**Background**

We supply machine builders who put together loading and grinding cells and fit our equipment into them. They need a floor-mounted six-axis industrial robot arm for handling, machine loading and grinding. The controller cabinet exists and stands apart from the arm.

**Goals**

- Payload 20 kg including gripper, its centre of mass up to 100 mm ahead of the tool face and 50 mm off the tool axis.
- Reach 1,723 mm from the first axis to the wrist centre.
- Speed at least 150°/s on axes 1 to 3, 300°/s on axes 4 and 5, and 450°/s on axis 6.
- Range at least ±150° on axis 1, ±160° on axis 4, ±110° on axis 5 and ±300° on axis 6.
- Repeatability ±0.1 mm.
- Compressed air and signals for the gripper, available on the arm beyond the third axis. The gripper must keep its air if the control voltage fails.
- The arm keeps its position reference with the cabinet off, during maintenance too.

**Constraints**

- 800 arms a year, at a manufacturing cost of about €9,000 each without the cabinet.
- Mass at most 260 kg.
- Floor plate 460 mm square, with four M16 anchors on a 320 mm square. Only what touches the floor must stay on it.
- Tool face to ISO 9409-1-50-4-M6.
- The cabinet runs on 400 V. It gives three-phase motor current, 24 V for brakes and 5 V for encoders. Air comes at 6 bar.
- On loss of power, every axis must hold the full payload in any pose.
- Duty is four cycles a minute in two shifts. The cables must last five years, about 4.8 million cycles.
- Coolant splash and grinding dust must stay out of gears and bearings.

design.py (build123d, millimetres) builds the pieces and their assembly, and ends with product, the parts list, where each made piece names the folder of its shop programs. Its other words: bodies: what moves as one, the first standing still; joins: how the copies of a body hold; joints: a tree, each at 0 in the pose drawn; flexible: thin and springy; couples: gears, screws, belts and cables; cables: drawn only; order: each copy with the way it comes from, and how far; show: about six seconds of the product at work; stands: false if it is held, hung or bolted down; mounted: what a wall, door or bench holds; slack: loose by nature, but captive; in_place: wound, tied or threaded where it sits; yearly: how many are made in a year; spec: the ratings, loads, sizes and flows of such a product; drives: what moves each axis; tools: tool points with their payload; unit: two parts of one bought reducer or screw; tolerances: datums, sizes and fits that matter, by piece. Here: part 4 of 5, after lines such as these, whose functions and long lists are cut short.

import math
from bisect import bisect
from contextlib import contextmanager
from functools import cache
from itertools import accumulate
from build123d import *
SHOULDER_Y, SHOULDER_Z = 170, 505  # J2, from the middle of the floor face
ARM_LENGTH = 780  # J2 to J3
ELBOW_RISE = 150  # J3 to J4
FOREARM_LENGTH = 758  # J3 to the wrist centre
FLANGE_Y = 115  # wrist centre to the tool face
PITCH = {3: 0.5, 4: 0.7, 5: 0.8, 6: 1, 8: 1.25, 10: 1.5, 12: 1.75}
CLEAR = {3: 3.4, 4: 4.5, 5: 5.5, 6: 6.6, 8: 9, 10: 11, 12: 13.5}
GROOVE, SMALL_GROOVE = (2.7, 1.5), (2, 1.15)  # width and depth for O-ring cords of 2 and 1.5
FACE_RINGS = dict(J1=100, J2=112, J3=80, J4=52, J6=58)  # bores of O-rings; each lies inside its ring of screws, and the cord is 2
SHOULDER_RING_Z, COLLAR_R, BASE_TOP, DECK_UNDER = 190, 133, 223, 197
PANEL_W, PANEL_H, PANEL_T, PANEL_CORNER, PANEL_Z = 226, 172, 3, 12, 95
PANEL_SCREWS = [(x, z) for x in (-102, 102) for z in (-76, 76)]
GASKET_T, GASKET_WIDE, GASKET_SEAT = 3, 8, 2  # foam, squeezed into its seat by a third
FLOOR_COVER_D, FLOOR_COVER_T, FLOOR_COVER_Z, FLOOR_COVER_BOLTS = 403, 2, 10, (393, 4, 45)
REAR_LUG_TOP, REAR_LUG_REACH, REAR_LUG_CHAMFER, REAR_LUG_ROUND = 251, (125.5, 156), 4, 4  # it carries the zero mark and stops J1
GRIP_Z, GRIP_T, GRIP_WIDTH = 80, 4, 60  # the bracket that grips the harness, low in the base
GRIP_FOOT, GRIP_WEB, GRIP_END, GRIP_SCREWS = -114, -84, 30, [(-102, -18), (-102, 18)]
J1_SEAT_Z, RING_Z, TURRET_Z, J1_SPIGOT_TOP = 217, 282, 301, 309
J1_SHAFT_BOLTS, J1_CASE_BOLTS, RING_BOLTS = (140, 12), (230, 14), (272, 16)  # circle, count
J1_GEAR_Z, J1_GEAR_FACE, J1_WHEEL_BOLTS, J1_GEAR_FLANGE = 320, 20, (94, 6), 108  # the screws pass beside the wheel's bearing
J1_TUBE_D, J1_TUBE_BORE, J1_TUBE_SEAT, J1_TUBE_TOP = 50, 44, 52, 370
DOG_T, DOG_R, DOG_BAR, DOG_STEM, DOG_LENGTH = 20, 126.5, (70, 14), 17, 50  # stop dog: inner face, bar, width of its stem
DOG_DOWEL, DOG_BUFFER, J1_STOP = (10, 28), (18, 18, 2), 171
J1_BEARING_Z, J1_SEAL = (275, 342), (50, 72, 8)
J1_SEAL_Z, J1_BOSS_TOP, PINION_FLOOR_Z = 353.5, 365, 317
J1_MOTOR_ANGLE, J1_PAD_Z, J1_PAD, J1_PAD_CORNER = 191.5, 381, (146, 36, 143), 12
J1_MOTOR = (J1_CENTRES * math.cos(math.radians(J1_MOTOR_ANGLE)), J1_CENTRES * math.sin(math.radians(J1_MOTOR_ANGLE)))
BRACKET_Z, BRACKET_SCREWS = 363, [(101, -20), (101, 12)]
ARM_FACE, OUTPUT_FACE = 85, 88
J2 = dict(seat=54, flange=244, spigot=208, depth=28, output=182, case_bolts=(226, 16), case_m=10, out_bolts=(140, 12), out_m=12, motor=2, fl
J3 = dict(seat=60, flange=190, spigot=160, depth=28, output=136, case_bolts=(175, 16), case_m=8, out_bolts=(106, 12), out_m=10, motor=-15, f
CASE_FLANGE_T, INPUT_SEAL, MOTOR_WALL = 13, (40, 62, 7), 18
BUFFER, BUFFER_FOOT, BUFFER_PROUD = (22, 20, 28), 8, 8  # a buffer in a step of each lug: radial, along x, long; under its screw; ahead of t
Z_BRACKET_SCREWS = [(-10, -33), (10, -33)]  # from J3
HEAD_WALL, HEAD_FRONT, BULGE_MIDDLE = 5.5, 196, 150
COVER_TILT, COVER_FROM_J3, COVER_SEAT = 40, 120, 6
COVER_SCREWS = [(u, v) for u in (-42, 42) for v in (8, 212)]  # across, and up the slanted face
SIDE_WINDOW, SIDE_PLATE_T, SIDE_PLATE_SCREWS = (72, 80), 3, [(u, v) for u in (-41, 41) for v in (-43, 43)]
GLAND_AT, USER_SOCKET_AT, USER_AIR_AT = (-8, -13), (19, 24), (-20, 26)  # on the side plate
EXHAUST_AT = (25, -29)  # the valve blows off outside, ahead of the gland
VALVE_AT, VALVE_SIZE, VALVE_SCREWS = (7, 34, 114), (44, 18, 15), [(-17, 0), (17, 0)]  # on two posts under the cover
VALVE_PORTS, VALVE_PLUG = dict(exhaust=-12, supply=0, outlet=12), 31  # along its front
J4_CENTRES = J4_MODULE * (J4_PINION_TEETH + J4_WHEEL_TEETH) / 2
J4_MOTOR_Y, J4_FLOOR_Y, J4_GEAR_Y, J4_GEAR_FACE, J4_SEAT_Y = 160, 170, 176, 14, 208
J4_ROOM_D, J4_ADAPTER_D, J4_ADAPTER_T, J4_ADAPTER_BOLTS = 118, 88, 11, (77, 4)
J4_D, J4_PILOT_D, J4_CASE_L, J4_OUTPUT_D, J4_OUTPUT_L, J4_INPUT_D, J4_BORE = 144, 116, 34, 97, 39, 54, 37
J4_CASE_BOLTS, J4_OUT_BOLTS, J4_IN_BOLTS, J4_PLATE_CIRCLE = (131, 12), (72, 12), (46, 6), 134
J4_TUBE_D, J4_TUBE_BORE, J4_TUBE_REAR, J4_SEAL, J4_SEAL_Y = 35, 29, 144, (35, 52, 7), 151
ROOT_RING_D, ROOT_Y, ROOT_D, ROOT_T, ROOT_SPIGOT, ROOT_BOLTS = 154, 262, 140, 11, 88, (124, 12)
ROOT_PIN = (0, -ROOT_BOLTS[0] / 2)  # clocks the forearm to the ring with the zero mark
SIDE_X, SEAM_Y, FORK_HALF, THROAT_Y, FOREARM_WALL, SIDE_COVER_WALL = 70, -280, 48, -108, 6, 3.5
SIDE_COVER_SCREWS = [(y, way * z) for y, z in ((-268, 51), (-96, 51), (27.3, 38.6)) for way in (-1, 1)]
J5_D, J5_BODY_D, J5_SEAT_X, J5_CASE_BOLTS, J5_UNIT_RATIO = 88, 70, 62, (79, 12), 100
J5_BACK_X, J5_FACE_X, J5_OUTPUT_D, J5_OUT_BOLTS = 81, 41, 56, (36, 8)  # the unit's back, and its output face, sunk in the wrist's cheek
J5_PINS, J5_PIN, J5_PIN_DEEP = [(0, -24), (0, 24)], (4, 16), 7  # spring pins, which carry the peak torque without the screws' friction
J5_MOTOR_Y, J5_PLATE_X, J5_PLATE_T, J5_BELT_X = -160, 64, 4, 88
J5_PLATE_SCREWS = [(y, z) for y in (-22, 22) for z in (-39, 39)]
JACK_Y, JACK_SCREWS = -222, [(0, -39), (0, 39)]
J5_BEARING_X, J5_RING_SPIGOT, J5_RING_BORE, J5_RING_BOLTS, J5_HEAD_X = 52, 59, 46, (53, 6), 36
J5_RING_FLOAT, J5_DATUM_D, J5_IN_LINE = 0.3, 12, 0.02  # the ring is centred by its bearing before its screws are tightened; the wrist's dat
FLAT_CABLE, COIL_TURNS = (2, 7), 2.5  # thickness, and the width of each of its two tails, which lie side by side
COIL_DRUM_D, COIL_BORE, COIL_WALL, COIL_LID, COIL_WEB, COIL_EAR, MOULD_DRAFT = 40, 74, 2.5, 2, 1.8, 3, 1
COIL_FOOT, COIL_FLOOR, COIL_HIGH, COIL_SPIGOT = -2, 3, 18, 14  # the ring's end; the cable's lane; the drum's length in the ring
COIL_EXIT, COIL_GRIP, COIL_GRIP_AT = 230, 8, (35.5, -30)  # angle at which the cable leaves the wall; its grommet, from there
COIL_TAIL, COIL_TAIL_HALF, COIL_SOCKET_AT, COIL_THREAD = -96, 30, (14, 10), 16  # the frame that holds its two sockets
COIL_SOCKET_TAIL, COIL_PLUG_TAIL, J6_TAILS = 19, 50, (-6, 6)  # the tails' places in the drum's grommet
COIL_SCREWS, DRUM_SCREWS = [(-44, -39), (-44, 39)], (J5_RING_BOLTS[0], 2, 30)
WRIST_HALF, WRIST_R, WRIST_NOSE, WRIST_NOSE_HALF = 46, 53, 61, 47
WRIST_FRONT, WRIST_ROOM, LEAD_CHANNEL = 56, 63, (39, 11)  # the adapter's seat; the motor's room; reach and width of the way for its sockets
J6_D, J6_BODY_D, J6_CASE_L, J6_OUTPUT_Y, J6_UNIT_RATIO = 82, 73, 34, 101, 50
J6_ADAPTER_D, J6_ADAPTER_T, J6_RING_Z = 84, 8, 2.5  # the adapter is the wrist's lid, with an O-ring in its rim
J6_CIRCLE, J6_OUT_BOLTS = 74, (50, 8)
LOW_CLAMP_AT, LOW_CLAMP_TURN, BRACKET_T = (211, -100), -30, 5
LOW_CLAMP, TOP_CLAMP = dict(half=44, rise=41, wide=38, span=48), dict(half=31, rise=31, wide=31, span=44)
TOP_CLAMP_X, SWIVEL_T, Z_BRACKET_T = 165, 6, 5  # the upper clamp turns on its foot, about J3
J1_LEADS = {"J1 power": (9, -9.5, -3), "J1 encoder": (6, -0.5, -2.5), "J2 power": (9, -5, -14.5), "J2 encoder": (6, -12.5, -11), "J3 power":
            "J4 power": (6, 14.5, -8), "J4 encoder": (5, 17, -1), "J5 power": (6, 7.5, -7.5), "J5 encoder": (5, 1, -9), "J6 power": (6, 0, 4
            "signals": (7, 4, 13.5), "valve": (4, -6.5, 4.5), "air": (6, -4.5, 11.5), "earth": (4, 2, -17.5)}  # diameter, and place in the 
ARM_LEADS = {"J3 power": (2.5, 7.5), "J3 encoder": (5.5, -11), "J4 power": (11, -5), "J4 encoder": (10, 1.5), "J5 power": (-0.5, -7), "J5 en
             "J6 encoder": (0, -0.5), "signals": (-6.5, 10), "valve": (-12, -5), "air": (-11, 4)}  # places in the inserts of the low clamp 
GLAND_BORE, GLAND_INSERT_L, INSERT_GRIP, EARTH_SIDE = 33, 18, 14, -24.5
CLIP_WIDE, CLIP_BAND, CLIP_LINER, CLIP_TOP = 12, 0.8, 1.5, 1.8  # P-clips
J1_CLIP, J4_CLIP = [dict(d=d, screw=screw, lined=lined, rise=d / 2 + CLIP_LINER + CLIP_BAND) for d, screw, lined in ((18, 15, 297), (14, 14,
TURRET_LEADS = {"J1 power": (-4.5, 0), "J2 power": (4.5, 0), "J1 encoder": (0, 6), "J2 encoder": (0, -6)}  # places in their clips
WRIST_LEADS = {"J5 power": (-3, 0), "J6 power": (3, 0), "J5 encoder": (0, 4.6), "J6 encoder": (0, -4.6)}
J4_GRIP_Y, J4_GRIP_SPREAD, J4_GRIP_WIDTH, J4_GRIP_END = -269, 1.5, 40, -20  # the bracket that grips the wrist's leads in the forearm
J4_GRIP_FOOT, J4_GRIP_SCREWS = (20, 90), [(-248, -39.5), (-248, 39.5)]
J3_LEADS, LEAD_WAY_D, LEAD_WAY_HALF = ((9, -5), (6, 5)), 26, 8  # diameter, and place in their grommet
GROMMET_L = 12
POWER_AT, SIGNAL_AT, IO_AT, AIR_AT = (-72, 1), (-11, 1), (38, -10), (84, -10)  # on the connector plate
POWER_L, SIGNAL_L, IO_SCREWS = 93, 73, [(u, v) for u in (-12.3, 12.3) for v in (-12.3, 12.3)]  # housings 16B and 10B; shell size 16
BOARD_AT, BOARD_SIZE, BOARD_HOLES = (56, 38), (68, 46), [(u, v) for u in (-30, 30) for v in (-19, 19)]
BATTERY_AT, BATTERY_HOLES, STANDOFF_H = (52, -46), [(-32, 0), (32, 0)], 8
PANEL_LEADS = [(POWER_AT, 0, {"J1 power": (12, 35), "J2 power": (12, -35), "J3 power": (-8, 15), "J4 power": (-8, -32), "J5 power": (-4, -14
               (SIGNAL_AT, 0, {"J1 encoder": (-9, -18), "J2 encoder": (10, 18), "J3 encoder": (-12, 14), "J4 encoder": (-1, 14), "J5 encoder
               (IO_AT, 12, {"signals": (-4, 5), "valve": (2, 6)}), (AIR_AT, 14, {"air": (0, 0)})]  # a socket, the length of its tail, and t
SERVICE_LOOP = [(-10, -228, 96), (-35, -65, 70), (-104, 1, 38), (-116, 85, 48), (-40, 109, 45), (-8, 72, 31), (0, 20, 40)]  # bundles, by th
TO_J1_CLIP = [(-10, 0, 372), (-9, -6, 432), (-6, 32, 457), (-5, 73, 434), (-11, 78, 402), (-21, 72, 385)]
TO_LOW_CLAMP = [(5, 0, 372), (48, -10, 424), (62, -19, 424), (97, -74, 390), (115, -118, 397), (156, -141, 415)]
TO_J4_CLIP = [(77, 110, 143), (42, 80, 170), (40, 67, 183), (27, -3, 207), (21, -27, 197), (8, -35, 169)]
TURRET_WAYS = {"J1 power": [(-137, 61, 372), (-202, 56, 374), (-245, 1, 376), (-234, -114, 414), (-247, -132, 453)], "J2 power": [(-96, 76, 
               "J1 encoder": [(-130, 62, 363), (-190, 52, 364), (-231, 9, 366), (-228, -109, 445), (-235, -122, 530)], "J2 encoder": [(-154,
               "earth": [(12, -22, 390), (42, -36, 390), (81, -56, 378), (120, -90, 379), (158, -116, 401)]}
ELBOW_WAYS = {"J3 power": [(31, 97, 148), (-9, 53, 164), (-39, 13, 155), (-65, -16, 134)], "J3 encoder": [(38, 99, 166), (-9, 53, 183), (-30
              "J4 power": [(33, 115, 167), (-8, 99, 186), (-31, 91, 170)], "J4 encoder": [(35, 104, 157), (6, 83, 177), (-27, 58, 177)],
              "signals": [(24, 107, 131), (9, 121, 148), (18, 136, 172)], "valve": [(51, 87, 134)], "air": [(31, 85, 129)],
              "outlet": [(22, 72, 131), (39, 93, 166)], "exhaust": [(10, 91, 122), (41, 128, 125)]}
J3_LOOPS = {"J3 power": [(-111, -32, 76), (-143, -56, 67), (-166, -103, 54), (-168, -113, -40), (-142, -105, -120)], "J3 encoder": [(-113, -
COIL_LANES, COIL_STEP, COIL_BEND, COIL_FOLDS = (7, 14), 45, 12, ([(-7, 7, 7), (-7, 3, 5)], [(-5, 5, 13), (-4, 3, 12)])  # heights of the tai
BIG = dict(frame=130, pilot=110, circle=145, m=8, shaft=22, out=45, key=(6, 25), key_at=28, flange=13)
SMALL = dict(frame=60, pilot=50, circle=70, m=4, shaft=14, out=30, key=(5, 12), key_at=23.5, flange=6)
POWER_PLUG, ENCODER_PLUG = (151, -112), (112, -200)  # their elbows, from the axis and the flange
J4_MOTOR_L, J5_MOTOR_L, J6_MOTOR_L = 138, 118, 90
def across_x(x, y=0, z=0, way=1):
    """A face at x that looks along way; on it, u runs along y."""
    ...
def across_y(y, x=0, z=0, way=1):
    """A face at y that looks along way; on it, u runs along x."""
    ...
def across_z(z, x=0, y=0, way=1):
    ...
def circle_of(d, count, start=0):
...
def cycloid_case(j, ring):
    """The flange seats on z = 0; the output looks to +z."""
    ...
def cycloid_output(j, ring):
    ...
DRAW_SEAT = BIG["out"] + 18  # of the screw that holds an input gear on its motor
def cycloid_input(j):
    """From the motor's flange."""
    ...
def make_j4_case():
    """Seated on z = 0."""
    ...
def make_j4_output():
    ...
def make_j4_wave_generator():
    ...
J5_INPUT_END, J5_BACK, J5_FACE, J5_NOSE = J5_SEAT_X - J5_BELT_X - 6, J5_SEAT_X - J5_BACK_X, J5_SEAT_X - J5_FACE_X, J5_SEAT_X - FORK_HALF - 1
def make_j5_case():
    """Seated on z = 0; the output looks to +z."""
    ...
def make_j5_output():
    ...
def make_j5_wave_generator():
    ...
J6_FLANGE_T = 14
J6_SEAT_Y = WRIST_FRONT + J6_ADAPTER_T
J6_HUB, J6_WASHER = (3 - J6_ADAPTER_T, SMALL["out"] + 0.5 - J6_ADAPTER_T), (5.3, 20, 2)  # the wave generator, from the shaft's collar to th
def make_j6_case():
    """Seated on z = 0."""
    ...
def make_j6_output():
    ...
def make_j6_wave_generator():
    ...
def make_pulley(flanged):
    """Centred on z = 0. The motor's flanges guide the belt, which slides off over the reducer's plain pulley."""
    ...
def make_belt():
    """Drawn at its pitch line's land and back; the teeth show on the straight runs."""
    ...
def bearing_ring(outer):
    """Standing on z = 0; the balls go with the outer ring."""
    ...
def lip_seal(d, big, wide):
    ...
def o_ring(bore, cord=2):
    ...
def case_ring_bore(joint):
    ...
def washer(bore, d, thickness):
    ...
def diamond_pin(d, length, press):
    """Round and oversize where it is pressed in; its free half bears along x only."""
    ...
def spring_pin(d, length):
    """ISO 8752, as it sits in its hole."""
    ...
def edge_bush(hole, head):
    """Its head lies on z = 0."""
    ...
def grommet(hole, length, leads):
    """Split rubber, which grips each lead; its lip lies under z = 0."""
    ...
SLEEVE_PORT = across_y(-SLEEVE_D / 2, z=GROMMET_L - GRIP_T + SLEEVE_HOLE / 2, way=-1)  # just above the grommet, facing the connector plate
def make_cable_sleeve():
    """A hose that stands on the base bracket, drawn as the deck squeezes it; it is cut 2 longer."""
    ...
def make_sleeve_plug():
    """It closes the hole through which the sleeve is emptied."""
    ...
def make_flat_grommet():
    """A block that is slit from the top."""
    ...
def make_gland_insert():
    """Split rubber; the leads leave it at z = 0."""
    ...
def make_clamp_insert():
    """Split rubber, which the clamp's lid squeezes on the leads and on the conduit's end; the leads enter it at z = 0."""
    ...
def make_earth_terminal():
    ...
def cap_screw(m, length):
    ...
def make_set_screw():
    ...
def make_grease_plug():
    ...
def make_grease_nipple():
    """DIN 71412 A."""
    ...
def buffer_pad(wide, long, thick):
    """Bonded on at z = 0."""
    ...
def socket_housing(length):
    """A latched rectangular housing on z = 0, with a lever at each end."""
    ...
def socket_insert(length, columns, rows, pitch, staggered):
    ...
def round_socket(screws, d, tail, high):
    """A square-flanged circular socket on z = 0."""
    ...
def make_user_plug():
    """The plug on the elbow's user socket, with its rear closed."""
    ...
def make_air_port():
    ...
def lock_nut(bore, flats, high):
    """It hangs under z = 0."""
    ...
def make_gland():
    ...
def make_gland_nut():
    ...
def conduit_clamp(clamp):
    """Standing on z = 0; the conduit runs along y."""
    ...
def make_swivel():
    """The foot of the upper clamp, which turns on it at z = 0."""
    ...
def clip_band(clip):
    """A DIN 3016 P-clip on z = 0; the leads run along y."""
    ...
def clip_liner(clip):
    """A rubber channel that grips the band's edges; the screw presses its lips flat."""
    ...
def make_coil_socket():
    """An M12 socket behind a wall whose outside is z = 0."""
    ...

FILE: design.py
def make_coil_plug():
    return ring_of([(0, 1), (12, 1), (12, 8), (16, 8), (16, 20), (14, 21), (16, 22), (16, 38), (9, COIL_PLUG_TAIL), (0, COIL_PLUG_TAIL)])


def valve_front(u, proud):
    return Plane((u, VALVE_SIZE[1] / 2 + proud, VALVE_SIZE[2] / 2), (1, 0, 0), (0, 1, 0))


def make_valve():
    """A spool with a coil at each end; it stays where it is when the power fails."""
    long, wide, high = VALVE_SIZE
    with BuildPart() as valve:
        add([slab(Plane.XY, rounded_rect(long, wide, 1), 0, high), slab(Plane.XY, rounded_rect(2 * VALVE_PLUG + 18, wide - 3, 2), 1, high - 1)])
        add([rod(valve_front(VALVE_PLUG, 0), 9, -2, 12), *[rod(valve_front(u, 0), 10, 0, 6) for u in VALVE_PORTS.values()]])
        add([rod(valve_front(u, 0), 6, -6, 7) for u in VALVE_PORTS.values()], mode=Mode.SUBTRACT)
        bolt_holes(across_z(high), VALVE_SCREWS, 3.2, high + 1)
    return valve.part


def make_silencer():
    """Its stem goes into a push-in port, whose mouth is z = 0."""
    return ring_of([(4, -13), (6, -13), (6, 1), (13, 1), (13, 21), (11, 22), (0, 22), (0, 19), (4, 19)])


def make_battery():
    with BuildPart() as pack:
        add([slab(Plane.XY, rounded_rect(72, 32, 3), 0, 2), slab(Plane.XY, rounded_rect(54, 32, 2), 2, 10)])
        add([rod(across_x(0, v, 10), 14.5, -25, 25) for v in (-7.6, 7.6)])
        bolt_holes(across_z(2), BATTERY_HOLES, 3.2, 3)
    return pack.part


def make_standoff():
    """A tapped stud, welded on at z = 0."""
    return ring_of([(0, 0), (7, 0), (7, 1), (6, 1), (6, STANDOFF_H), (3, STANDOFF_H), (3, 1.5), (0, 1.5)])


# ================================================================ Where things stand

ARM = Pos(0, SHOULDER_Y, SHOULDER_Z)
ELBOW = ARM * Pos(0, 0, ARM_LENGTH)
WRIST = ELBOW * Pos(0, FOREARM_LENGTH, ELBOW_RISE)
PANEL = BOX_FACE.location  # the connector plate's inside, looking out
SIDE = ELBOW * SIDE_PAD.location
MESH = Rot(0, 0, J1_MOTOR_ANGLE - 180)  # turns the J1 gears into mesh
J1_DRIVE = Plane((*J1_MOTOR, J1_PAD_Z), (-1, 0, 0), (0, 0, -1)).location
J1_ROTOR = Pos(*J1_MOTOR, J1_PAD_Z) * MESH * Rot(180, 0, 0)
J2_DRIVE, J3_DRIVE = [frame * Plane((j["motor"], 0, 0), (0, 0, -1), (1, 0, 0)).location for frame, j in ((ARM, J2), (ELBOW, J3))]
J2_UNIT, J3_UNIT = ARM * across_x(J2["seat"]).location, ELBOW * across_x(J3["seat"]).location
J4_DRIVE = ELBOW * across_y(J4_MOTOR_Y, -J4_CENTRES, ELBOW_RISE).location
J4_PINION = J4_DRIVE * Pos(0, 0, J4_GEAR_Y - J4_MOTOR_Y)
J5_UNIT = WRIST * across_x(-J5_SEAT_X).location
J5_SLIDE = WRIST * across_x(-J5_PLATE_X, J5_MOTOR_Y, way=-1).location
J5_DRIVE = J5_SLIDE * Rot(0, 0, 180)
J5_PULLEYS = [J5_DRIVE * Pos(0, 0, J5_BELT_X - J5_PLATE_X), J5_UNIT * Pos(0, 0, J5_SEAT_X - J5_BELT_X)]
JACK = J5_SLIDE * Pos(JACK_Y - J5_MOTOR_Y, 0)
J6_DRIVE, J6_UNIT, TOOL = [WRIST * across_y(y).location for y in (WRIST_FRONT, J6_SEAT_Y, J6_OUTPUT_Y)]
TOP_BRACKET = ELBOW * Plane((J3["floor"], 0, 0), (0, 0, 1), (1, 0, 0)).location
TOP_CLAMP_PLACE = ELBOW * across_x(TOP_CLAMP_X).location
SIDE_COVERS = [WRIST * across_x(way * SIDE_X, way=way).location for way in (-1, 1)]
DOG = Rot(0, 0, DOG_ANGLE - 90) * across_y(DOG_R + DOG_T, z=RING_Z, way=-1).location
DOG_BUFFER_SEATS = [DOG * across_x(way * DOG_STEM / 2, REAR_LUG_TOP - RING_Z - DOG_BUFFER[0] / 2, DOG_T / 2, way).location for way in (-1, 1)]
BUFFER_SEATS = [frame * buffer_seat(*place).location for frame, lugs in ((Location(), J2_LUGS), (ELBOW, J3_LUGS)) for place in lugs]
VALVE = ELBOW * VALVE_SEAT.location
CLIPS = (J1_CLIP_SEAT.location, ELBOW * J4_CLIP_SEAT.location)
RIGHT_CHEEK = SIDE_COVERS[1]
J4_GRIP = WRIST * across_y(J4_GRIP_Y).location
COIL_SOCKETS = [RIGHT_CHEEK * plane.location for plane in COIL_SOCKET_SEATS]
EARTHS = (BASE_EARTH.location, ARM * ARM_EARTH.location)
LOW_GRIP = LOW_CLAMP_PLACE * across_y(-LOW_CLAMP["wide"] / 2, z=LOW_CLAMP["rise"]).location
GLAND_GRIP = SIDE * across_z(SIDE_PLATE_T - 12, *GLAND_AT, -1).location
DRUM_GRIP = RIGHT_CHEEK * across_z(COIL_FOOT - COIL_SPIGOT + GROMMET_L, way=-1).location
COIL_GRIP_PLACE = RIGHT_CHEEK * COIL_EXIT_SIDE.location * Pos(*COIL_GRIP_AT)
AIR_PORTS = (PANEL * Pos(*AIR_AT), SIDE * Pos(*USER_AIR_AT), SIDE * Pos(*EXHAUST_AT))  # on the inside of their plates
BIG_DRIVES = (J1_DRIVE, J2_DRIVE, J3_DRIVE)
UPSIDE_DOWN = Rot(180, 0, 0)


def on_j4(y):
    return ELBOW * across_y(y, z=ELBOW_RISE).location


GREASE_PLUGS = [*[p.location for p in (J1_DRAIN, J1_OUTLET, J2_PLUG)], *[ARM * p.location for p in HUB_PLUGS], *[ELBOW * p.location for p in (*ELBOW_PLUGS, J4_DRAIN)],
                on_j4(J4_SEAT_Y) * Pos(*J4_PLUG_AT), J1_VENT.location]


def heads(place, points, lift=0, under=False):
    """Screws at points of a face; under: from its other side."""
    return [place * Pos(u, v, lift) * (UPSIDE_DOWN if under else Location()) for u, v in points]


def plug_place(drive, socket, elbow):
    return drive * Plane((socket[0], 0, elbow[1]), (0, 0, -1), (1, 0, 0)).location


SCREWS = {  # thread, length, places
    "J1 shaft screw": (12, 40, heads(Location(), circle_of(*J1_SHAFT_BOLTS, 15), DECK_UNDER + 2, True)),
    "J1 case screw": (8, 25, heads(Location(), circle_of(*J1_CASE_BOLTS), TURRET_Z - 9)),
    "Turret screw": (8, 30, heads(Location(), TURRET_SCREWS, RING_Z + 5, True)),
    "Stop dog screw": (8, 50, heads(Location(), DOG_SCREWS, RING_Z - DOG_BAR[1], True)),
    "J1 wheel screw": (6, 25, heads(MESH, circle_of(*J1_WHEEL_BOLTS), J1_GEAR_Z + J1_GEAR_FACE - 6.5)),
    "J1 pinion screw": (6, 16, heads(J1_DRIVE, [(0, 0)], BIG["out"] + 4)),
    **{f"J{k} motor screw": (8, 25, heads(drive, motor_holes(BIG), -BIG["flange"], True)) for k, drive in enumerate(BIG_DRIVES, 1)},
    "J2 draw screw": (6, 30, heads(J2_DRIVE, [(0, 0)], DRAW_SEAT + 1)),
    "J3 draw screw": (6, 30, heads(J3_DRIVE, [(0, 0)], DRAW_SEAT + 1)),
    "J2 case screw": (10, 30, heads(J2_UNIT, circle_of(*J2["case_bolts"], 11.25), CASE_FLANGE_T)),
    "J3 case screw": (8, 30, heads(J3_UNIT, circle_of(*J3["case_bolts"], 11.25), CASE_FLANGE_T)),
    "J2 output screw": (12, 40, heads(J2_UNIT, circle_of(*J2["out_bolts"], 15), J2["floor"] - J2["seat"])),
    "J2 buffer screw": (4, 16, [seat * Pos(0, 0, BUFFER_FOOT) for seat in BUFFER_SEATS[:2]]),
    "J3 buffer screw": (4, 16, [seat * Pos(0, 0, BUFFER_FOOT) for seat in BUFFER_SEATS[2:]]),
    "J3 output screw": (10, 35, heads(J3_UNIT, circle_of(*J3["out_bolts"], 15), J3["floor"] - J3["seat"])),
    "J4 motor screw": (4, 12, heads(J4_DRIVE, motor_holes(SMALL), -SMALL["flange"], True)),
    "J4 adapter screw": (4, 12, heads(J4_DRIVE, circle_of(*J4_ADAPTER_BOLTS), 5.5)),
    "J4 plate screw": (5, 16, heads(on_j4(J4_SEAT_Y), J4_PLATE_SCREWS, -5.5)),
    "J4 wheel screw": (4, 20, heads(on_j4(J4_GEAR_Y), circle_of(*J4_IN_BOLTS), 0, True)),
    "J4 case screw": (5, 35, heads(on_j4(J4_SEAT_Y), circle_of(*J4_CASE_BOLTS), J4_CASE_L - 10)),
    "J4 output screw": (5, 16, heads(on_j4(ROOT_Y), circle_of(*J4_OUT_BOLTS), -6)),
    "Forearm screw": (5, 20, heads(on_j4(ROOT_Y), circle_of(*ROOT_BOLTS, 15), ROOT_T)),
    "J5 case screw": (3, 16, heads(J5_UNIT, circle_of(*J5_CASE_BOLTS, 15), -8, True)),
    "J5 output screw": (5, 16, heads(J5_UNIT, circle_of(*J5_OUT_BOLTS, 22.5), J5_SEAT_X - J5_HEAD_X)),
    "J5 ring screw": (3, 30, heads(WRIST * across_x(WRIST_HALF - 2).location, circle_of(*J5_RING_BOLTS), 24)),
    "J5 motor screw": (4, 10, heads(J5_DRIVE, motor_holes(SMALL), -SMALL["flange"], True)),
    "J5 slide screw": (4, 10, heads(J5_SLIDE, J5_PLATE_SCREWS, J5_PLATE_T + 0.8)),
    "Jack block screw": (4, 16, heads(JACK, JACK_SCREWS, JACK_BLOCK[2] / 2)),
    "Jack screw": (4, 35, [JACK * across_x(-JACK_BLOCK[0] / 2, z=JACK_HEIGHT, way=-1).location]),
    "J6 motor screw": (4, 12, heads(J6_DRIVE, motor_holes(SMALL), -SMALL["flange"], True)),
    "J6 end screw": (5, 12, heads(J6_UNIT, [(0, 0)], J6_HUB[1] + J6_WASHER[2])),
    "J6 case screw": (4, 30, heads(J6_UNIT, J6_SCREWS, J6_FLANGE_T)),
    "Flange screw": (4, 16, heads(TOOL, circle_of(*J6_OUT_BOLTS, 22.5), FLANGE_Y - J6_OUTPUT_Y - 4.5)),
    "Side cover screw": (3, 10, [p for cover in SIDE_COVERS for p in heads(cover, SIDE_COVER_SCREWS, 4)]),

    "Elbow cover screw": (4, 16, heads(ELBOW * COVER_FACE.location, COVER_SCREWS, COVER_SEAT)),
    "Valve screw": (3, 20, heads(VALVE, VALVE_SCREWS, VALVE_SIZE[2])),
    **{f"J{k} clip screw": (5, 8, heads(place, [(clip["screw"], 0)], CLIP_TOP)) for k, place, clip in zip((1, 4), CLIPS, (J1_CLIP, J4_CLIP))},
    "Forearm bracket screw": (4, 10, heads(RIGHT_CHEEK, J4_GRIP_SCREWS, GRIP_T)),
    "Coil housing screw": (4, 8, heads(RIGHT_CHEEK, COIL_SCREWS, COIL_EAR)),
    "Coil drum screw": (3, 8, heads(RIGHT_CHEEK, circle_of(*DRUM_SCREWS), COIL_FLOOR - 3.5)),
    "Side plate screw": (4, 10, heads(SIDE, SIDE_PLATE_SCREWS, SIDE_PLATE_T)),
    "User socket screw": (3, 6, heads(SIDE, USER_SOCKET_SCREWS, SIDE_PLATE_T + 2.5)),
    "Low bracket screw": (6, 14, heads(Location(), BRACKET_SCREWS, BRACKET_Z + BRACKET_T)),
    "Low clamp screw": (6, 20, heads(Location(), LOW_CLAMP_SCREWS, BRACKET_Z, True)),
    "Top bracket screw": (5, 12, heads(ELBOW * across_x(J3["floor"]).location, Z_BRACKET_SCREWS, Z_BRACKET_T)),
    "Top clamp screw": (5, 10, heads(TOP_CLAMP_PLACE, SWIVEL_SCREWS, -SWIVEL_T - Z_BRACKET_T, True)),
    "Base bracket screw": (5, 12, heads(GRIP_SEAT.location, GRIP_SCREWS, GRIP_T)),
    "Panel screw": (4, 10, heads(PANEL, PANEL_SCREWS, PANEL_T)),
    "Floor cover screw": (4, 8, heads(Location(), circle_of(*FLOOR_COVER_BOLTS), FLOOR_COVER_Z - FLOOR_COVER_T, True)),
    "Earth screw": (5, 8, [place * Pos(0, 0, 1) for place in EARTHS]),
    "Housing screw": (4, 8, heads(PANEL, SOCKET_SCREWS, 0, True)),
    "IO socket screw": (3, 6, heads(PANEL * Pos(*IO_AT), IO_SCREWS, PANEL_T + 2.5)),
    "Board screw": (3, 6, heads(PANEL * Pos(*BOARD_AT), BOARD_HOLES, -STANDOFF_H - BOARD_T, True)),
    "Battery screw": (3, 6, heads(PANEL * Pos(*BATTERY_AT), BATTERY_HOLES, -STANDOFF_H - 2, True)),
}


def screws(name):
    m, length, places = SCREWS[name]
    return [place * cap_screw(m, length) for place in places]


if __name__ == "__main__":
    stator, brake, encoder, rotor = make_big_stator(), make_big_brake(), make_big_encoder(), motor_rotor(BIG, *BIG_ROTOR, BIG_END)
    power_plug, encoder_plug = angled_plug(POWER_SOCKET, POWER_PLUG), angled_plug(ENCODER_SOCKET, ENCODER_PLUG)
    big_key, small_key, input_seal = key_shape(*BIG["key"]), key_shape(*SMALL["key"]), lip_seal(*INPUT_SEAL)
    outer_ring, inner_ring, set_screw = bearing_ring(True), bearing_ring(False), make_set_screw()
    side_cover, grease_plug, buffer, air_port, standoff = make_side_cover(), make_grease_plug(), make_stop_buffer(), make_air_port(), make_standoff()
    air_nut, earth_terminal, motor_ring = lock_nut(AIR_THREAD, 17, 5), make_earth_terminal(), o_ring(SMALL["pilot"], 1.5)
    draw_seal, slide_washer = washer(6.7, 11, 1), washer(4.3, 9, 0.8)
    dog_buffer, j1_bush, j5_pin = buffer_pad(*DOG_BUFFER), edge_bush(J1_TUBE_BORE, J1_TUBE_D), spring_pin(*J5_PIN)
    j5_bearing = WRIST * across_x(J5_BEARING_X).location
    coil_socket, coil_nut, coil_plug = make_coil_socket(), lock_nut(COIL_THREAD, 19, 3), make_coil_plug()
    assembly = Compound(children=[
        # ---- base
        Location() * make_base(),  # Base-1
        Pos(0, 0, FLOOR_COVER_Z - FLOOR_COVER_T) * make_floor_cover(),  # Floor cover-1
        *[place * earth_terminal for place in EARTHS],  # Earth terminal
        PANEL * Pos(0, 0, -GASKET_SEAT) * make_connector_gasket(),  # Connector gasket-1
        PANEL * make_connector_plate(),  # Connector plate-1
        PANEL * Pos(*POWER_AT, PANEL_T) * socket_housing(POWER_L),  # Power socket housing-1
        PANEL * Pos(*POWER_AT, PANEL_T) * socket_insert(POWER_L, 6, 11, (5, 4.8), True),  # Power socket insert-1
        PANEL * Pos(*SIGNAL_AT, PANEL_T) * socket_housing(SIGNAL_L),  # Encoder socket housing-1
        PANEL * Pos(*SIGNAL_AT, PANEL_T) * socket_insert(SIGNAL_L, 6, 7, (4.5, 4.6), False),  # Encoder socket insert-1
        PANEL * Pos(*IO_AT, PANEL_T) * round_socket(IO_SCREWS, 27, 23, 16),  # IO socket-1
        *[place * Pos(0, 0, t) * air_port for place, t in zip(AIR_PORTS, (PANEL_T, SIDE_PLATE_T, SIDE_PLATE_T))],  # Air port
        *[place * air_nut for place in AIR_PORTS],  # Air port nut
        *[place * standoff for place in heads(PANEL, STANDOFFS, 0, True)],  # Standoff
        PANEL * Pos(*BOARD_AT, -STANDOFF_H) * UPSIDE_DOWN * make_backup_board(),  # Backup board-1
        PANEL * Pos(*BATTERY_AT, -STANDOFF_H) * UPSIDE_DOWN * make_battery(),  # Encoder battery-1
        # ---- J1
        Pos(0, 0, J1_SEAT_Z - 18) * make_j1_cable_tube(),  # J1 cable tube-1
        GRIP_SEAT.location * make_base_bracket(),  # Base bracket-1
        Pos(0, 0, GRIP_Z + GRIP_T) * make_cable_sleeve(),  # Cable sleeve-1
        Pos(0, 0, GRIP_Z + GRIP_T) * SLEEVE_PORT.location * make_sleeve_plug(),  # Sleeve plug-1
        Pos(0, 0, GRIP_Z) * grommet(J1_TUBE_BORE, GROMMET_L, J1_LEADS.values()),  # J1 cable grommet-1
        *[place * j1_bush for place in (Pos(0, 0, J1_TUBE_TOP), Pos(0, 0, J1_SEAT_Z - 18) * UPSIDE_DOWN)],  # J1 tube bush
        Location() * make_j1_shaft(),  # J1 reducer shaft-1
        Location() * make_j1_case(),  # J1 reducer case-1
        MESH * make_j1_centre_gear(),  # J1 centre gear-1
        Pos(0, 0, J1_BEARING_Z[0]) * outer_ring,  # J1 centre bearing outer ring-1
        Pos(0, 0, J1_BEARING_Z[0]) * inner_ring,  # J1 centre bearing inner ring-1
        Pos(0, 0, J1_SEAT_Z + GROOVE[1] / 2) * o_ring(FACE_RINGS["J1"]),  # J1 O-ring-1
        Pos(0, 0, CASE_RINGS["J1"][1]) * o_ring(case_ring_bore("J1")),  # J1 case O-ring-1
        J1_DRIVE * Pos(0, 0, GROOVE[1] / 2) * o_ring(BIG["pilot"]),  # J1 motor O-ring-1
        Pos(0, 0, J1_GEAR_Z) * MESH * make_j1_wheel(),  # J1 wheel-1
        *[place * outer_ring for place in (Pos(0, 0, J1_BEARING_Z[1]), j5_bearing)],  # Bearing outer ring
        *[place * inner_ring for place in (Pos(0, 0, J1_BEARING_Z[1]), j5_bearing)],  # Bearing inner ring
        Pos(0, 0, J1_SEAL_Z + J1_SEAL[2]) * UPSIDE_DOWN * lip_seal(*J1_SEAL),  # J1 tube seal-1
        Pos(0, 0, RING_Z) * make_turret_ring(),  # Turret ring-1
        DOG * make_stop_dog(),  # Stop dog-1
        DOG * across_y(-DOG_BAR[1], z=DOG_T / 2).location * rod(Plane.XY, DOG_DOWEL[0], 0, DOG_DOWEL[1]),  # Stop dog dowel-1
        *[place * dog_buffer for place in DOG_BUFFER_SEATS],  # Dog buffer
        J1_INLET.location * make_grease_nipple(),  # Grease nipple-1
        Location() * make_turret(),  # Turret-1
        Pos(*J1_MOTOR, J1_GEAR_Z - 1) * MESH * make_j1_pinion(),  # J1 pinion-1
        J1_DRIVE * Pos(0, 0, BIG["out"] + 1) * washer(CLEAR[6], 28, 3),  # End washer-1
        # ---- the three large motors
        J1_DRIVE * stator,  # J1 motor stator-1
        J1_DRIVE * brake,  # J1 motor brake-1
        J1_DRIVE * encoder,  # J1 motor encoder-1
        J1_ROTOR * rotor,  # J1 motor rotor-1
        J2_DRIVE * stator,  # J2 motor stator-1
        J2_DRIVE * brake,  # J2 motor brake-1
        J2_DRIVE * encoder,  # J2 motor encoder-1
        J2_DRIVE * rotor,  # J2 motor rotor-1
        J3_DRIVE * stator,  # J3 motor stator-1
        J3_DRIVE * brake,  # J3 motor brake-1
        J3_DRIVE * encoder,  # J3 motor encoder-1
        J3_DRIVE * rotor,  # J3 motor rotor-1
        *[shaft * key_place(BIG) * big_key for shaft in (J1_ROTOR, J2_DRIVE, J3_DRIVE)],  # Large key
        *[plug_place(drive, POWER_SOCKET, POWER_PLUG) * power_plug for drive in BIG_DRIVES],  # Power plug
        *[plug_place(drive, ENCODER_SOCKET, ENCODER_PLUG) * encoder_plug for drive in BIG_DRIVES],  # Encoder plug
        # ---- J2, lower arm, J3
        *[drive * Pos(0, 0, MOTOR_WALL - 1 - INPUT_SEAL[2]) * input_seal for drive in (J2_DRIVE, J3_DRIVE)],  # Input seal
        *[drive * Pos(0, 0, DRAW_SEAT) * draw_seal for drive in (J2_DRIVE, J3_DRIVE)],  # Draw screw seal
        J2_UNIT * cycloid_case(J2, CASE_RINGS["J2"]),  # J2 reducer case-1
        J2_UNIT * Pos(0, 0, CASE_RINGS["J2"][1]) * o_ring(case_ring_bore("J2")),  # J2 case O-ring-1
        J2_UNIT * cycloid_output(J2, FACE_RINGS["J2"]),  # J2 reducer output-1
        J2_DRIVE * cycloid_input(J2),  # J2 input gear-1
        ARM * across_x(OUTPUT_FACE - GROOVE[1] / 2).location * o_ring(FACE_RINGS["J2"]),  # J2 O-ring-1
        ARM * make_lower_arm(),  # Lower arm-1
        *[place * buffer for place in BUFFER_SEATS],  # Stop buffer
        J3_UNIT * cycloid_case(J3, CASE_RINGS["J3"]),  # J3 reducer case-1
        J3_UNIT * Pos(0, 0, CASE_RINGS["J3"][1]) * o_ring(case_ring_bore("J3")),  # J3 case O-ring-1
        J3_UNIT * cycloid_output(J3, FACE_RINGS["J3"]),  # J3 reducer output-1
        J3_DRIVE * cycloid_input(J3),  # J3 input gear-1
        ELBOW * across_x(OUTPUT_FACE - GROOVE[1] / 2).location * o_ring(FACE_RINGS["J3"]),  # J3 O-ring-1
        Pos(0, 0, BRACKET_Z) * make_low_bracket(),  # Low bracket-1
        LOW_CLAMP_PLACE * conduit_clamp(LOW_CLAMP),  # Low clamp-1
        LOW_GRIP * make_clamp_insert(),  # Low clamp insert-1
        CLIPS[0] * clip_band(J1_CLIP),  # J1 clip band-1
        CLIPS[0] * clip_liner(J1_CLIP),  # J1 clip liner-1
        TOP_BRACKET * make_top_bracket(),  # Top bracket-1
        TOP_CLAMP_PLACE * make_swivel(),  # Top clamp foot-1
        TOP_CLAMP_PLACE * Rot(0, 0, 180) * conduit_clamp(TOP_CLAMP),  # Top clamp-1
        # ---- elbow and J4
        ELBOW * make_elbow(),  # Elbow housing-1
        ELBOW * COVER_FACE.location * make_elbow_cover(),  # Elbow cover-1
        SIDE * make_side_plate(),  # Side plate-1
        SIDE * Pos(*GLAND_AT, SIDE_PLATE_T) * make_gland(),  # Conduit gland-1
        GLAND_GRIP * make_gland_insert(),  # Gland insert-1
        SIDE * Pos(*GLAND_AT, -6) * make_gland_nut(),  # Gland nut-1
        SIDE * Pos(*USER_SOCKET_AT, SIDE_PLATE_T) * round_socket([(u, v) for u in (-9, 9) for v in (-9, 9)], 18, 16, 18),  # User socket-1
        SIDE * Pos(*USER_SOCKET_AT, SIDE_PLATE_T) * make_user_plug(),  # User plug-1
        ELBOW * LEAD_WAY.offset(-LEAD_WAY_HALF).location * grommet(LEAD_WAY_D, 2 * LEAD_WAY_HALF, [(d, u, 0) for d, u in J3_LEADS]),  # J3 lead grommet-1
        VALVE * make_valve(),  # Solenoid valve-1
        AIR_PORTS[2] * Pos(0, 0, SIDE_PLATE_T + 15) * make_silencer(),  # Silencer-1
        CLIPS[1] * clip_band(J4_CLIP),  # J4 clip band-1
        CLIPS[1] * clip_liner(J4_CLIP),  # J4 clip liner-1
        J4_DRIVE * small_stator(J4_MOTOR_L),  # J4 motor stator-1
        J4_DRIVE * motor_rotor(SMALL, *small_rotor_sizes(J4_MOTOR_L)),  # J4 motor rotor-1
        J4_DRIVE * make_j4_motor_adapter(),  # J4 motor adapter-1
        J4_PINION * make_j4_pinion(),  # J4 pinion-1
        on_j4(J4_GEAR_Y) * make_j4_wheel(),  # J4 wheel-1
        on_j4(J4_SEAL_Y) * lip_seal(*J4_SEAL),  # J4 tube seal-1
        *[drive * Pos(0, 0, SMALL_GROOVE[1] / 2) * motor_ring for drive in (J4_DRIVE, J6_DRIVE)],  # Small motor O-ring
        on_j4(HEAD_FRONT) * Pos(*J4_DOWELS[0], -8) * rod(Plane.XY, 6, 0, 16),  # Plate dowel-1
        on_j4(HEAD_FRONT) * Pos(*J4_DOWELS[1], -8) * diamond_pin(6, 16, 0.02),  # Plate diamond pin-1
        on_j4(HEAD_FRONT) * make_j4_front_plate(),  # J4 front plate-1
        on_j4(J4_SEAT_Y) * make_j4_case(),  # J4 reducer case-1
        on_j4(J4_SEAT_Y) * make_j4_output(),  # J4 reducer output-1
        on_j4(J4_SEAT_Y) * make_j4_wave_generator(),  # J4 wave generator-1
        on_j4(J4_SEAT_Y + CASE_RINGS["J4"][1]) * o_ring(case_ring_bore("J4")),  # J4 case O-ring-1
        on_j4(J4_SEAT_Y + J4_OUTPUT_L - GROOVE[1] / 2) * o_ring(FACE_RINGS["J4"]),  # J4 O-ring-1
        on_j4(ROOT_Y) * make_root_ring(),  # Root ring-1
        on_j4(ROOT_Y) * Pos(*ROOT_PIN, -8) * diamond_pin(6, 16, 0.02),  # Root diamond pin-1
        on_j4(J4_TUBE_REAR) * make_j4_cable_tube(),  # J4 cable tube-1
        on_j4(J4_TUBE_REAR) * UPSIDE_DOWN * edge_bush(J4_TUBE_BORE, J4_TUBE_D - 3),  # J4 tube bush-1
        *[place * grease_plug for place in GREASE_PLUGS],  # Grease plug
        # ---- forearm and J5
        WRIST * make_forearm(),  # Forearm-1
        *[place * side_cover for place in SIDE_COVERS],  # Side cover
        J5_DRIVE * small_stator(J5_MOTOR_L),  # J5 motor stator-1
        J5_DRIVE * motor_rotor(SMALL, *small_rotor_sizes(J5_MOTOR_L)),  # J5 motor rotor-1
        J5_SLIDE * make_j5_motor_plate(),  # J5 motor plate-1
        *[place * slide_washer for place in heads(J5_SLIDE, J5_PLATE_SCREWS, J5_PLATE_T)],  # Slide washer
        JACK * make_jack_block(),  # Jack block-1
        J5_PULLEYS[0] * make_pulley(True),  # Pulley-1
        J5_PULLEYS[1] * make_pulley(False),  # Plain pulley-1
        WRIST * across_x(-J5_BELT_X, J5_MOTOR_Y / 2).location * make_belt(),  # Timing belt-1
        J5_UNIT * make_j5_case(),  # J5 reducer case-1
        J5_UNIT * make_j5_output(),  # J5 reducer output-1
        J5_UNIT * make_j5_wave_generator(),  # J5 wave generator-1
        *[place * j5_pin for place in heads(J5_UNIT, J5_PINS, J5_FACE + J5_PIN_DEEP - J5_PIN[1])],  # J5 output pin
        WRIST * across_x(WRIST_HALF - 2).location * make_j5_hollow_ring(),  # J5 hollow ring-1
        RIGHT_CHEEK * make_forearm_bracket(),  # Forearm bracket-1
        J4_GRIP * grommet(LEAD_WAY_D, GROMMET_L, [(J1_LEADS[name][0], J4_GRIP_SPREAD * u, J4_GRIP_SPREAD * v) for name, (u, v) in WRIST_LEADS.items()]),  # J4 cable grommet-1
        RIGHT_CHEEK * make_coil_drum(),  # Coil drum-1
        DRUM_GRIP * grommet(LEAD_WAY_D, GROMMET_L, [(FLAT_CABLE, u, 0) for u in J6_TAILS]),  # Drum grommet-1
        RIGHT_CHEEK * make_coil_housing(),  # Coil housing-1
        COIL_GRIP_PLACE * make_flat_grommet(),  # Flat grommet-1
        COIL_SOCKETS[0] * coil_socket,  # J6 power socket-1
        COIL_SOCKETS[1] * coil_socket,  # J6 encoder socket-1
        *[place * UPSIDE_DOWN * coil_nut for place in COIL_SOCKETS],  # Socket nut
        COIL_SOCKETS[0] * coil_plug,  # J6 power plug-1
        COIL_SOCKETS[1] * coil_plug,  # J6 encoder plug-1
        *[place * small_key for place in (J4_DRIVE * key_place(SMALL), J5_DRIVE * key_place(SMALL), J5_UNIT * key_place(SMALL, J5_INPUT_END + 6), J6_DRIVE * key_place(SMALL))],  # Small key
        *[place * set_screw for place in (J4_PINION * J4_SET_SCREW.offset(-1).location, *[p * across_y(12).location for p in J5_PULLEYS])],  # Set screw
        # ---- wrist and J6
        WRIST * make_wrist(),  # Wrist body-1
        J6_DRIVE * Pos(*J6_PIN, -5) * diamond_pin(3, 10, 0.015),  # Wrist diamond pin-1
        J6_DRIVE * small_stator(J6_MOTOR_L, J6_SOCKETS, J6_SOCKET_TOP, (9, 14)),  # J6 motor stator-1
        J6_DRIVE * motor_rotor(SMALL, *small_rotor_sizes(J6_MOTOR_L), SMALL_END),  # J6 motor rotor-1
        J6_DRIVE * make_j6_adapter(),  # J6 adapter-1
        J6_DRIVE * Pos(0, 0, J6_RING_Z) * o_ring(J6_ADAPTER_D - 3, 1.5),  # J6 adapter O-ring-1
        J6_UNIT * make_j6_case(),  # J6 reducer case-1
        J6_UNIT * Pos(0, 0, GROOVE[1] / 2) * o_ring(FACE_RINGS["J6"]),  # J6 O-ring-1
        J6_UNIT * make_j6_output(),  # J6 reducer output-1
        J6_UNIT * make_j6_wave_generator(),  # J6 wave generator-1
        J6_UNIT * Pos(0, 0, J6_HUB[1]) * washer(*J6_WASHER),  # J6 end washer-1
        TOOL * make_tool_flange(),  # Tool flange-1
        # ---- screws
        *screws("J1 shaft screw"),  # J1 shaft screw
        *screws("J1 case screw"),  # J1 case screw
        *screws("Turret screw"),  # Turret screw
        *screws("Stop dog screw"),  # Stop dog screw
        *screws("J1 wheel screw"),  # J1 wheel screw
        *screws("J1 pinion screw"),  # J1 pinion screw
        *screws("J1 motor screw"),  # J1 motor screw
        *screws("J2 motor screw"),  # J2 motor screw
        *screws("J3 motor screw"),  # J3 motor screw
        *screws("J2 draw screw"),  # J2 draw screw
        *screws("J3 draw screw"),  # J3 draw screw
        *screws("J2 case screw"),  # J2 case screw
        *screws("J3 case screw"),  # J3 case screw
        *screws("J2 output screw"),  # J2 output screw
        *screws("J2 buffer screw"),  # J2 buffer screw
        *screws("J3 buffer screw"),  # J3 buffer screw
        *screws("J3 output screw"),  # J3 output screw
        *screws("J4 motor screw"),  # J4 motor screw
        *screws("J4 adapter screw"),  # J4 adapter screw
        *screws("J4 plate screw"),  # J4 plate screw
        *screws("J4 wheel screw"),  # J4 wheel screw
        *screws("J4 case screw"),  # J4 case screw
        *screws("J4 output screw"),  # J4 output screw
        *screws("Forearm screw"),  # Forearm screw
        *screws("J5 case screw"),  # J5 case screw
        *screws("J5 output screw"),  # J5 output screw
        *screws("J5 ring screw"),  # J5 ring screw
        *screws("J5 motor screw"),  # J5 motor screw
        *screws("J5 slide screw"),  # J5 slide screw
        *screws("Jack block screw"),  # Jack block screw
        *screws("Jack screw"),  # Jack screw
        *screws("J6 motor screw"),  # J6 motor screw
        *screws("J6 end screw"),  # J6 end screw

        *screws("J6 case screw"),  # J6 case screw
        *screws("Flange screw"),  # Flange screw
        *screws("Side cover screw"),  # Side cover screw
        *screws("Elbow cover screw"),  # Elbow cover screw
        *screws("Valve screw"),  # Valve screw
        *screws("J1 clip screw"),  # J1 clip screw
        *screws("J4 clip screw"),  # J4 clip screw
        *screws("Forearm bracket screw"),  # Forearm bracket screw
        *screws("Coil housing screw"),  # Coil housing screw
        *screws("Coil drum screw"),  # Coil drum screw
        *screws("Side plate screw"),  # Side plate screw
        *screws("User socket screw"),  # User socket screw
        *screws("Low bracket screw"),  # Low bracket screw
        *screws("Low clamp screw"),  # Low clamp screw
        *screws("Top bracket screw"),  # Top bracket screw
        *screws("Top clamp screw"),  # Top clamp screw
        *screws("Base bracket screw"),  # Base bracket screw
        *screws("Panel screw"),  # Panel screw
        *screws("Floor cover screw"),  # Floor cover screw
        *screws("Earth screw"),  # Earth screw
        *screws("Housing screw"),  # Housing screw
        *screws("IO socket screw"),  # IO socket screw
        *screws("Board screw"),  # Board screw
        *screws("Battery screw"),  # Battery screw
    ])


# ================================================================ The product

WHITE, BLACK, DARK, GREEN_YELLOW = "#e4e4e1 paint", "#141414 paint", "#3c3d40 paint", "#9ab82a plastic"
X, Y, Z = (1, 0, 0), (0, 1, 0), (0, 0, 1)
NX, NY, NZ = (-1, 0, 0), (0, -1, 0), (0, 0, -1)


def made(name, material, finish):
    return {name: {"folder": name.lower().replace(" ", "_"), "material": material, "finish": finish}}


def threads(plane, points, d, depth, pitch=None, male=False):
    return [{"male": male, "d": d, "pitch": pitch or PITCH[d], "from": list(p.position), "to": list((p * Pos(0, 0, -depth)).position)} for p in spots(plane, points)]


def thread(plane, d, depth, pitch=None, male=False):
    return threads(plane, [(0, 0)], d, depth, pitch, male)


def bought(name, material, finish, grams, cut=None):
    return {"bought": name, "material": material, "finish": finish, "grams": grams, **({"threads": cut} if cut else {})}


def big_motor(k, rating, brake, grams):
    name = f"AC servo motor 130 frame, {rating}, 5000 rpm at most, shaft seal, 24 V brake {brake} N m, multi-turn absolute encoder"
    return {f"J{k} motor stator": bought(name, "steel", BLACK, grams - 4300, thread(across_x(POWER_SOCKET[0] + 12, z=POWER_PLUG[1]), POWER_SOCKET[1], 12, 1, True)),
            f"J{k} motor rotor": bought(name, "steel", "bright steel", 2400, thread(across_z(BIG["out"]), *BIG_END)),
            f"J{k} motor brake": bought(name, "steel", DARK, 1500),
            f"J{k} motor encoder": bought(name, "aluminium", DARK, 400, thread(across_x(ENCODER_SOCKET[0] + 12, z=ENCODER_PLUG[1]), ENCODER_SOCKET[1], 12, 1, True))}


def small_motor(k, rating, grams, end=None):
    name = f"AC servo motor 60 frame, {rating}, 6000 rpm at most, shaft seal, 24 V brake 1.5 N m, multi-turn absolute encoder"
    return {f"J{k} motor stator": bought(name, "steel", BLACK, grams - 300), f"J{k} motor rotor": bought(name, "steel", "bright steel", 300, end and thread(across_z(SMALL["out"]), *end))}


def cycloid(k, j, name, grams):
    return {f"J{k} reducer case": bought(name, "alloy steel", "polished steel", round(0.25 * grams)),
            f"J{k} reducer output": bought(name, "alloy steel", "bright steel", round(0.71 * grams), threads(across_z(OUTPUT_FACE - j["seat"]), circle_of(*j["out_bolts"], 15), j["out_m"], 24)),
            f"J{k} input gear": bought(name, "alloy steel", "bright steel", round(0.04 * grams))}


def copies(name, count):
    return [f"{name}-{k + 1}" for k in range(count)]


def one(*names):
    return [n if n.rpartition("-")[2].isdigit() else n + "-1" for n in names]


def all_of(*names):
    return [copy for name in names for copy in copies(name, len(SCREWS[name][2]))]


def put(names, way, travel):
    return {"put": names, "from": list(way), "travel": travel}


def screwed(name, travel=None, part=slice(None)):
    """A set of screws comes in along its own axis."""
    m, length, places = SCREWS[name]
    return put(all_of(name)[part], Plane(places[part][0]).z_dir, travel or length + 5)


def group(name, steps, way, travel):
    return [{"group": name, "steps": steps}, put(["@" + name], way, travel)]


def motor(k):
    return one(*[f"J{k} motor {part}" for part in (("stator", "rotor", "brake", "encoder") if k < 4 else ("stator", "rotor"))])


def plugs(k, way):
    return put([f"Power plug-{k}", f"Encoder plug-{k}"], way, 20)


def buffers(k):
    """The two of J2 or J3, each with its screw."""
    return [step for n in (0, 1) for step in (put([f"Stop buffer-{2 * k - 3 + n}"], X, 25), screwed(f"J{k} buffer screw", 40, slice(n, n + 1)))]


def along(place, axis="z_dir"):
    return getattr(Plane(place), axis)


def hinge(name, on, moves, place, axis, span=None):
    return {"name": name, "type": "hinge", "on": on, "moves": moves, "at": list(place.position), "axis": list(axis), **({"range": span} if span else {})}


def heading(before, place, after):
    """Along the circle through three places."""
    a, b = place - before, after - place
    return (a * b.dot(b) + b * a.dot(a)).normalized()


def cable(d, *points, finish="black rubber"):
    """A point is a body, a place and a direction; one without a direction follows its neighbours."""
    places = [Vector(point[1]) for point in points]
    ways = [point[2] if point[2:] else heading(*places[k - 1:k + 2]) for k, point in enumerate(points)]
    return {"d": d, "finish": finish, "through": [[point[0], list(place), list(way)] for point, place, way in zip(points, places, ways)]}


def at(place, x=0, y=0, z=0):
    return (place * Pos(x, y, z)).position


def via(on, places, frame=Location()):
    return [(on, at(frame, *place)) for place in places]


def bundle(places, grip):
    """Sections of a bundle that comes from the first place, and runs untwisted through the others to its grip."""
    line, cuts = [*map(Vector, places), grip.position], [Plane(grip)]
    for k in range(len(places) - 1, 0, -1):
        way, x, z = heading(*line[k - 1:k + 2]), cuts[0].x_dir, cuts[0].z_dir
        cuts.insert(0, Plane(line[k], x - (z + way) * (x.dot(way) / (1 + z.dot(way))), way))
    return [cut.location for cut in cuts]


def laid(on, cuts, u, v):
    return [(on, at(cut, u, v), along(cut)) for cut in cuts]


def through_clip(on, places, seat, clip, place):
    mouth, back = [seat * across_y(way * (CLIP_WIDE / 2 + 1), z=clip["rise"]).location for way in (-1, 1)]
    return laid(on, [*bundle(places, mouth), back], *place)


def on_panel(lead, way=Y):
    socket, tail, places = next(row for row in PANEL_LEADS if lead in row[2])
    return ("base", at(PANEL * Pos(*socket), *places[lead], PANEL_T - tail), way)


def harness(lead, *points):
    return cable(J1_LEADS[lead][0], *points, finish=GREEN_YELLOW if lead == "earth" else "black rubber")


def up_j1(lead, *points):
    """From the back of its socket, round the service loop, up through the grommet and the J1 tube, and on through the points."""
    _, x, y = J1_LEADS[lead]
    loop = [*bundle(SERVICE_LOOP, Pos(0, 0, GRIP_Z - 2)), Pos(0, 0, GRIP_Z + GROMMET_L)]
    return harness(lead, on_panel(lead), *laid("base", loop, x, y), ("turret", (x, y, J1_TUBE_TOP + 2), Z), *points)


def to_plug(on, drive, lead):
    reach, height = POWER_PLUG if "power" in lead else ENCODER_PLUG
    return (on, at(drive, reach, -PLUG_TAIL, height), Y)


def to_turret_motor(lead, drive):
    return up_j1(lead, *through_clip("turret", TO_J1_CLIP, CLIPS[0], J1_CLIP, TURRET_LEADS[lead]), *via("turret", TURRET_WAYS[lead]), to_plug("turret", drive, lead))


def to_conduit(lead):
    return up_j1(lead, *laid("turret", [*bundle(TO_LOW_CLAMP, LOW_GRIP), LOW_GRIP * Pos(0, 0, INSERT_GRIP)], *ARM_LEADS[lead]))


def from_gland(lead, *points):
    return harness(lead, *laid("elbow", [GLAND_GRIP * Pos(0, 0, -GLAND_INSERT_L), GLAND_GRIP], *ARM_LEADS[lead]), *via("elbow", ELBOW_WAYS.get(lead, []), ELBOW), *points)


def to_j3(lead, u):
    grommet_ends = [ELBOW * LEAD_WAY.offset(way * LEAD_WAY_HALF).location for way in (-1, 1)]
    return from_gland(lead, *laid("elbow", grommet_ends, u, 0), *via("elbow", J3_LOOPS[lead], ELBOW), to_plug("elbow", J3_DRIVE, lead))


def through_j4(lead, *points):
    """Round the elbow's back to the clip, and along the axis of J4 to the grommet in the forearm."""
    u, v = WRIST_LEADS[lead]
    return from_gland(lead, *through_clip("elbow", [at(ELBOW, *place) for place in TO_J4_CLIP], CLIPS[1], J4_CLIP, (u, v)),
                      *laid("elbow", [on_j4(J4_TUBE_REAR - 4)], u, v), *laid("forearm", [on_j4(ROOT_Y + 10)], u, v),
                      *laid("forearm", [J4_GRIP * Pos(0, 0, z) for z in (-2, GROMMET_L)], J4_GRIP_SPREAD * u, J4_GRIP_SPREAD * v), *points)


def on_valve(u, proud, way):
    return ("elbow", at(VALVE * valve_front(u, proud).location), way)


def coil_tail(socket, lane, fold, slit, motor_socket):
    """From its socket through the housing's grommet, in a spiral to the drum, and through the drum's grommet to the J6 motor."""
    outer, inner, count = COIL_GRIP_AT[0], (COIL_DRUM_D + FLAT_CABLE[0]) / 2, round(360 * COIL_TURNS / COIL_STEP)
    turns = [RIGHT_CHEEK * Rot(0, 0, COIL_EXIT + COIL_STEP * k) * across_y(0, outer + (inner - outer) * k / count, lane).location for k in range(count + 1)]
    gap = RIGHT_CHEEK * Rot(0, 0, COIL_START) * Pos(inner - COIL_BEND, 0) * Rot(0, 0, 90) * across_y(0, COIL_BEND, lane).location
    gripped = [COIL_GRIP_PLACE * across_y(way * COIL_GRIP / 2, z=lane).location for way in (-1, 1)]
    return cable(FLAT_CABLE[0], ("forearm", at(socket, z=-COIL_SOCKET_TAIL), Y), *laid("forearm", [*gripped, turns[0]], 0, 0), *[("forearm", turn.position) for turn in turns[1:-1]],
                 *laid("wrist", [turns[-1], gap], 0, 0), *via("wrist", fold, RIGHT_CHEEK), *laid("wrist", [DRUM_GRIP * Pos(0, 0, z) for z in (-2, GROMMET_L)], slit, 0),
                 ("wrist", at(J6_DRIVE, J6_SOCKET_TOP, 0, motor_socket - J6_MOTOR_L), NX))


def seats(*bores):
    """Bores to H7, each as a point on its axis and its diameter."""
    return {"features": [{"at": list(point), "d": d, "size": "H7"} for point, d in bores]}


def in_line(face, first, second):
    """Two seats on J5, each as its x and diameter; the second is held to the axis of the first."""
    features = seats(*[((x, 0, 0), d) for x, d in (first, second)])["features"]
    return {"datums": [list(face), [first[0], first[1] / 2, 0]], "features": [features[0], {**features[1], "position": J5_IN_LINE}]}


def joint_bores(j, y, z):
    return ((j["seat"] - 2, y, z), j["spigot"]), ((j["motor"] + 3, y, z), BIG["pilot"])


J1_UNIT_NAME = "cycloidal reducer, hollow, size 100C, 36.75 to 1, 980 N m, with main bearings and centre gear"
J4_UNIT_NAME = "strain wave reducer, hollow unit 32, 50 to 1, 76 N m, bore 37, crossed roller bearing"
J5_UNIT_NAME = "strain wave reducer, high-torque unit 20, full length, with input shaft, 100 to 1, 52 N m, crossed roller bearing"
J6_UNIT_NAME = "strain wave reducer, gearhead unit 20, 50 to 1, 25 N m, crossed roller bearing"
BEARING_NAME = "thin section ball bearing 6812-2RS C3, 60 x 78 x 10"
POWER_NAME, SIGNAL_NAME = "heavy duty connector 16B, rear mounting, 33 pole and earth, 500 V 25 A", "heavy duty connector 10B, rear mounting, 42 pole and earth, 250 V 10 A"
SWIVEL_NAME = "sliding conduit holder for 40 mm conduit, on a swivel foot"
GLAND_NAME, HOLDER_NAME = [f"{name}, with a multi-hole strain relief insert" for name in ("conduit gland M40 x 1.5", "conduit holder, heavy, for 40 mm conduit")]
SLANT, USES = COVER_FACE.z_dir, ("power", "encoder")

product = {
    "name": "Six-axis industrial robot arm, 20 kg, 1723 mm reach",
    "yearly": 800,
    # The foundry anneals the iron castings and treats the aluminium ones to T6
    "pieces": {
        **made("Base", "ductile iron", WHITE), **made("Turret", "ductile iron", WHITE), **made("Turret ring", "structural steel S355", WHITE), **made("Lower arm", "ductile iron", WHITE),
        **made("Elbow housing", "aluminium A356", WHITE), **made("Elbow cover", "aluminium A356", WHITE), **made("Forearm", "aluminium A356", WHITE),
        **made("Side cover", "aluminium A356", WHITE), **made("Wrist body", "aluminium A356", WHITE),
        **made("J1 wheel", "alloy steel 42CrMo4", "bright steel"), **made("J1 pinion", "alloy steel 42CrMo4", "bright steel"),
        **made("J4 wheel", "alloy steel 42CrMo4", "bright steel"), **made("J4 pinion", "alloy steel 42CrMo4", "bright steel"),
        **made("J1 cable tube", "steel C45", "bright steel"), **made("J4 cable tube", "steel C45", "bright steel"), **made("J5 hollow ring", "steel C45", "blackened steel"),
        **made("J4 motor adapter", "aluminium 6061-T6", "aluminium"), **made("J4 front plate", "aluminium 6061-T6", WHITE), **made("Root ring", "aluminium 6061-T6", WHITE),
        **made("J6 adapter", "aluminium 6061-T6", "black anodised aluminium"), **made("Tool flange", "steel C45", "blackened steel"), **made("Jack block", "aluminium 6061-T6", "aluminium"),
        **made("Connector plate", "stainless steel 304", "brushed stainless steel"), **made("Side plate", "mild steel S235", "zinc steel"), **made("Low bracket", "mild steel S235", "zinc steel"),
        **made("Top bracket", "mild steel S235", BLACK), **made("J5 motor plate", "mild steel S235", "zinc steel"),
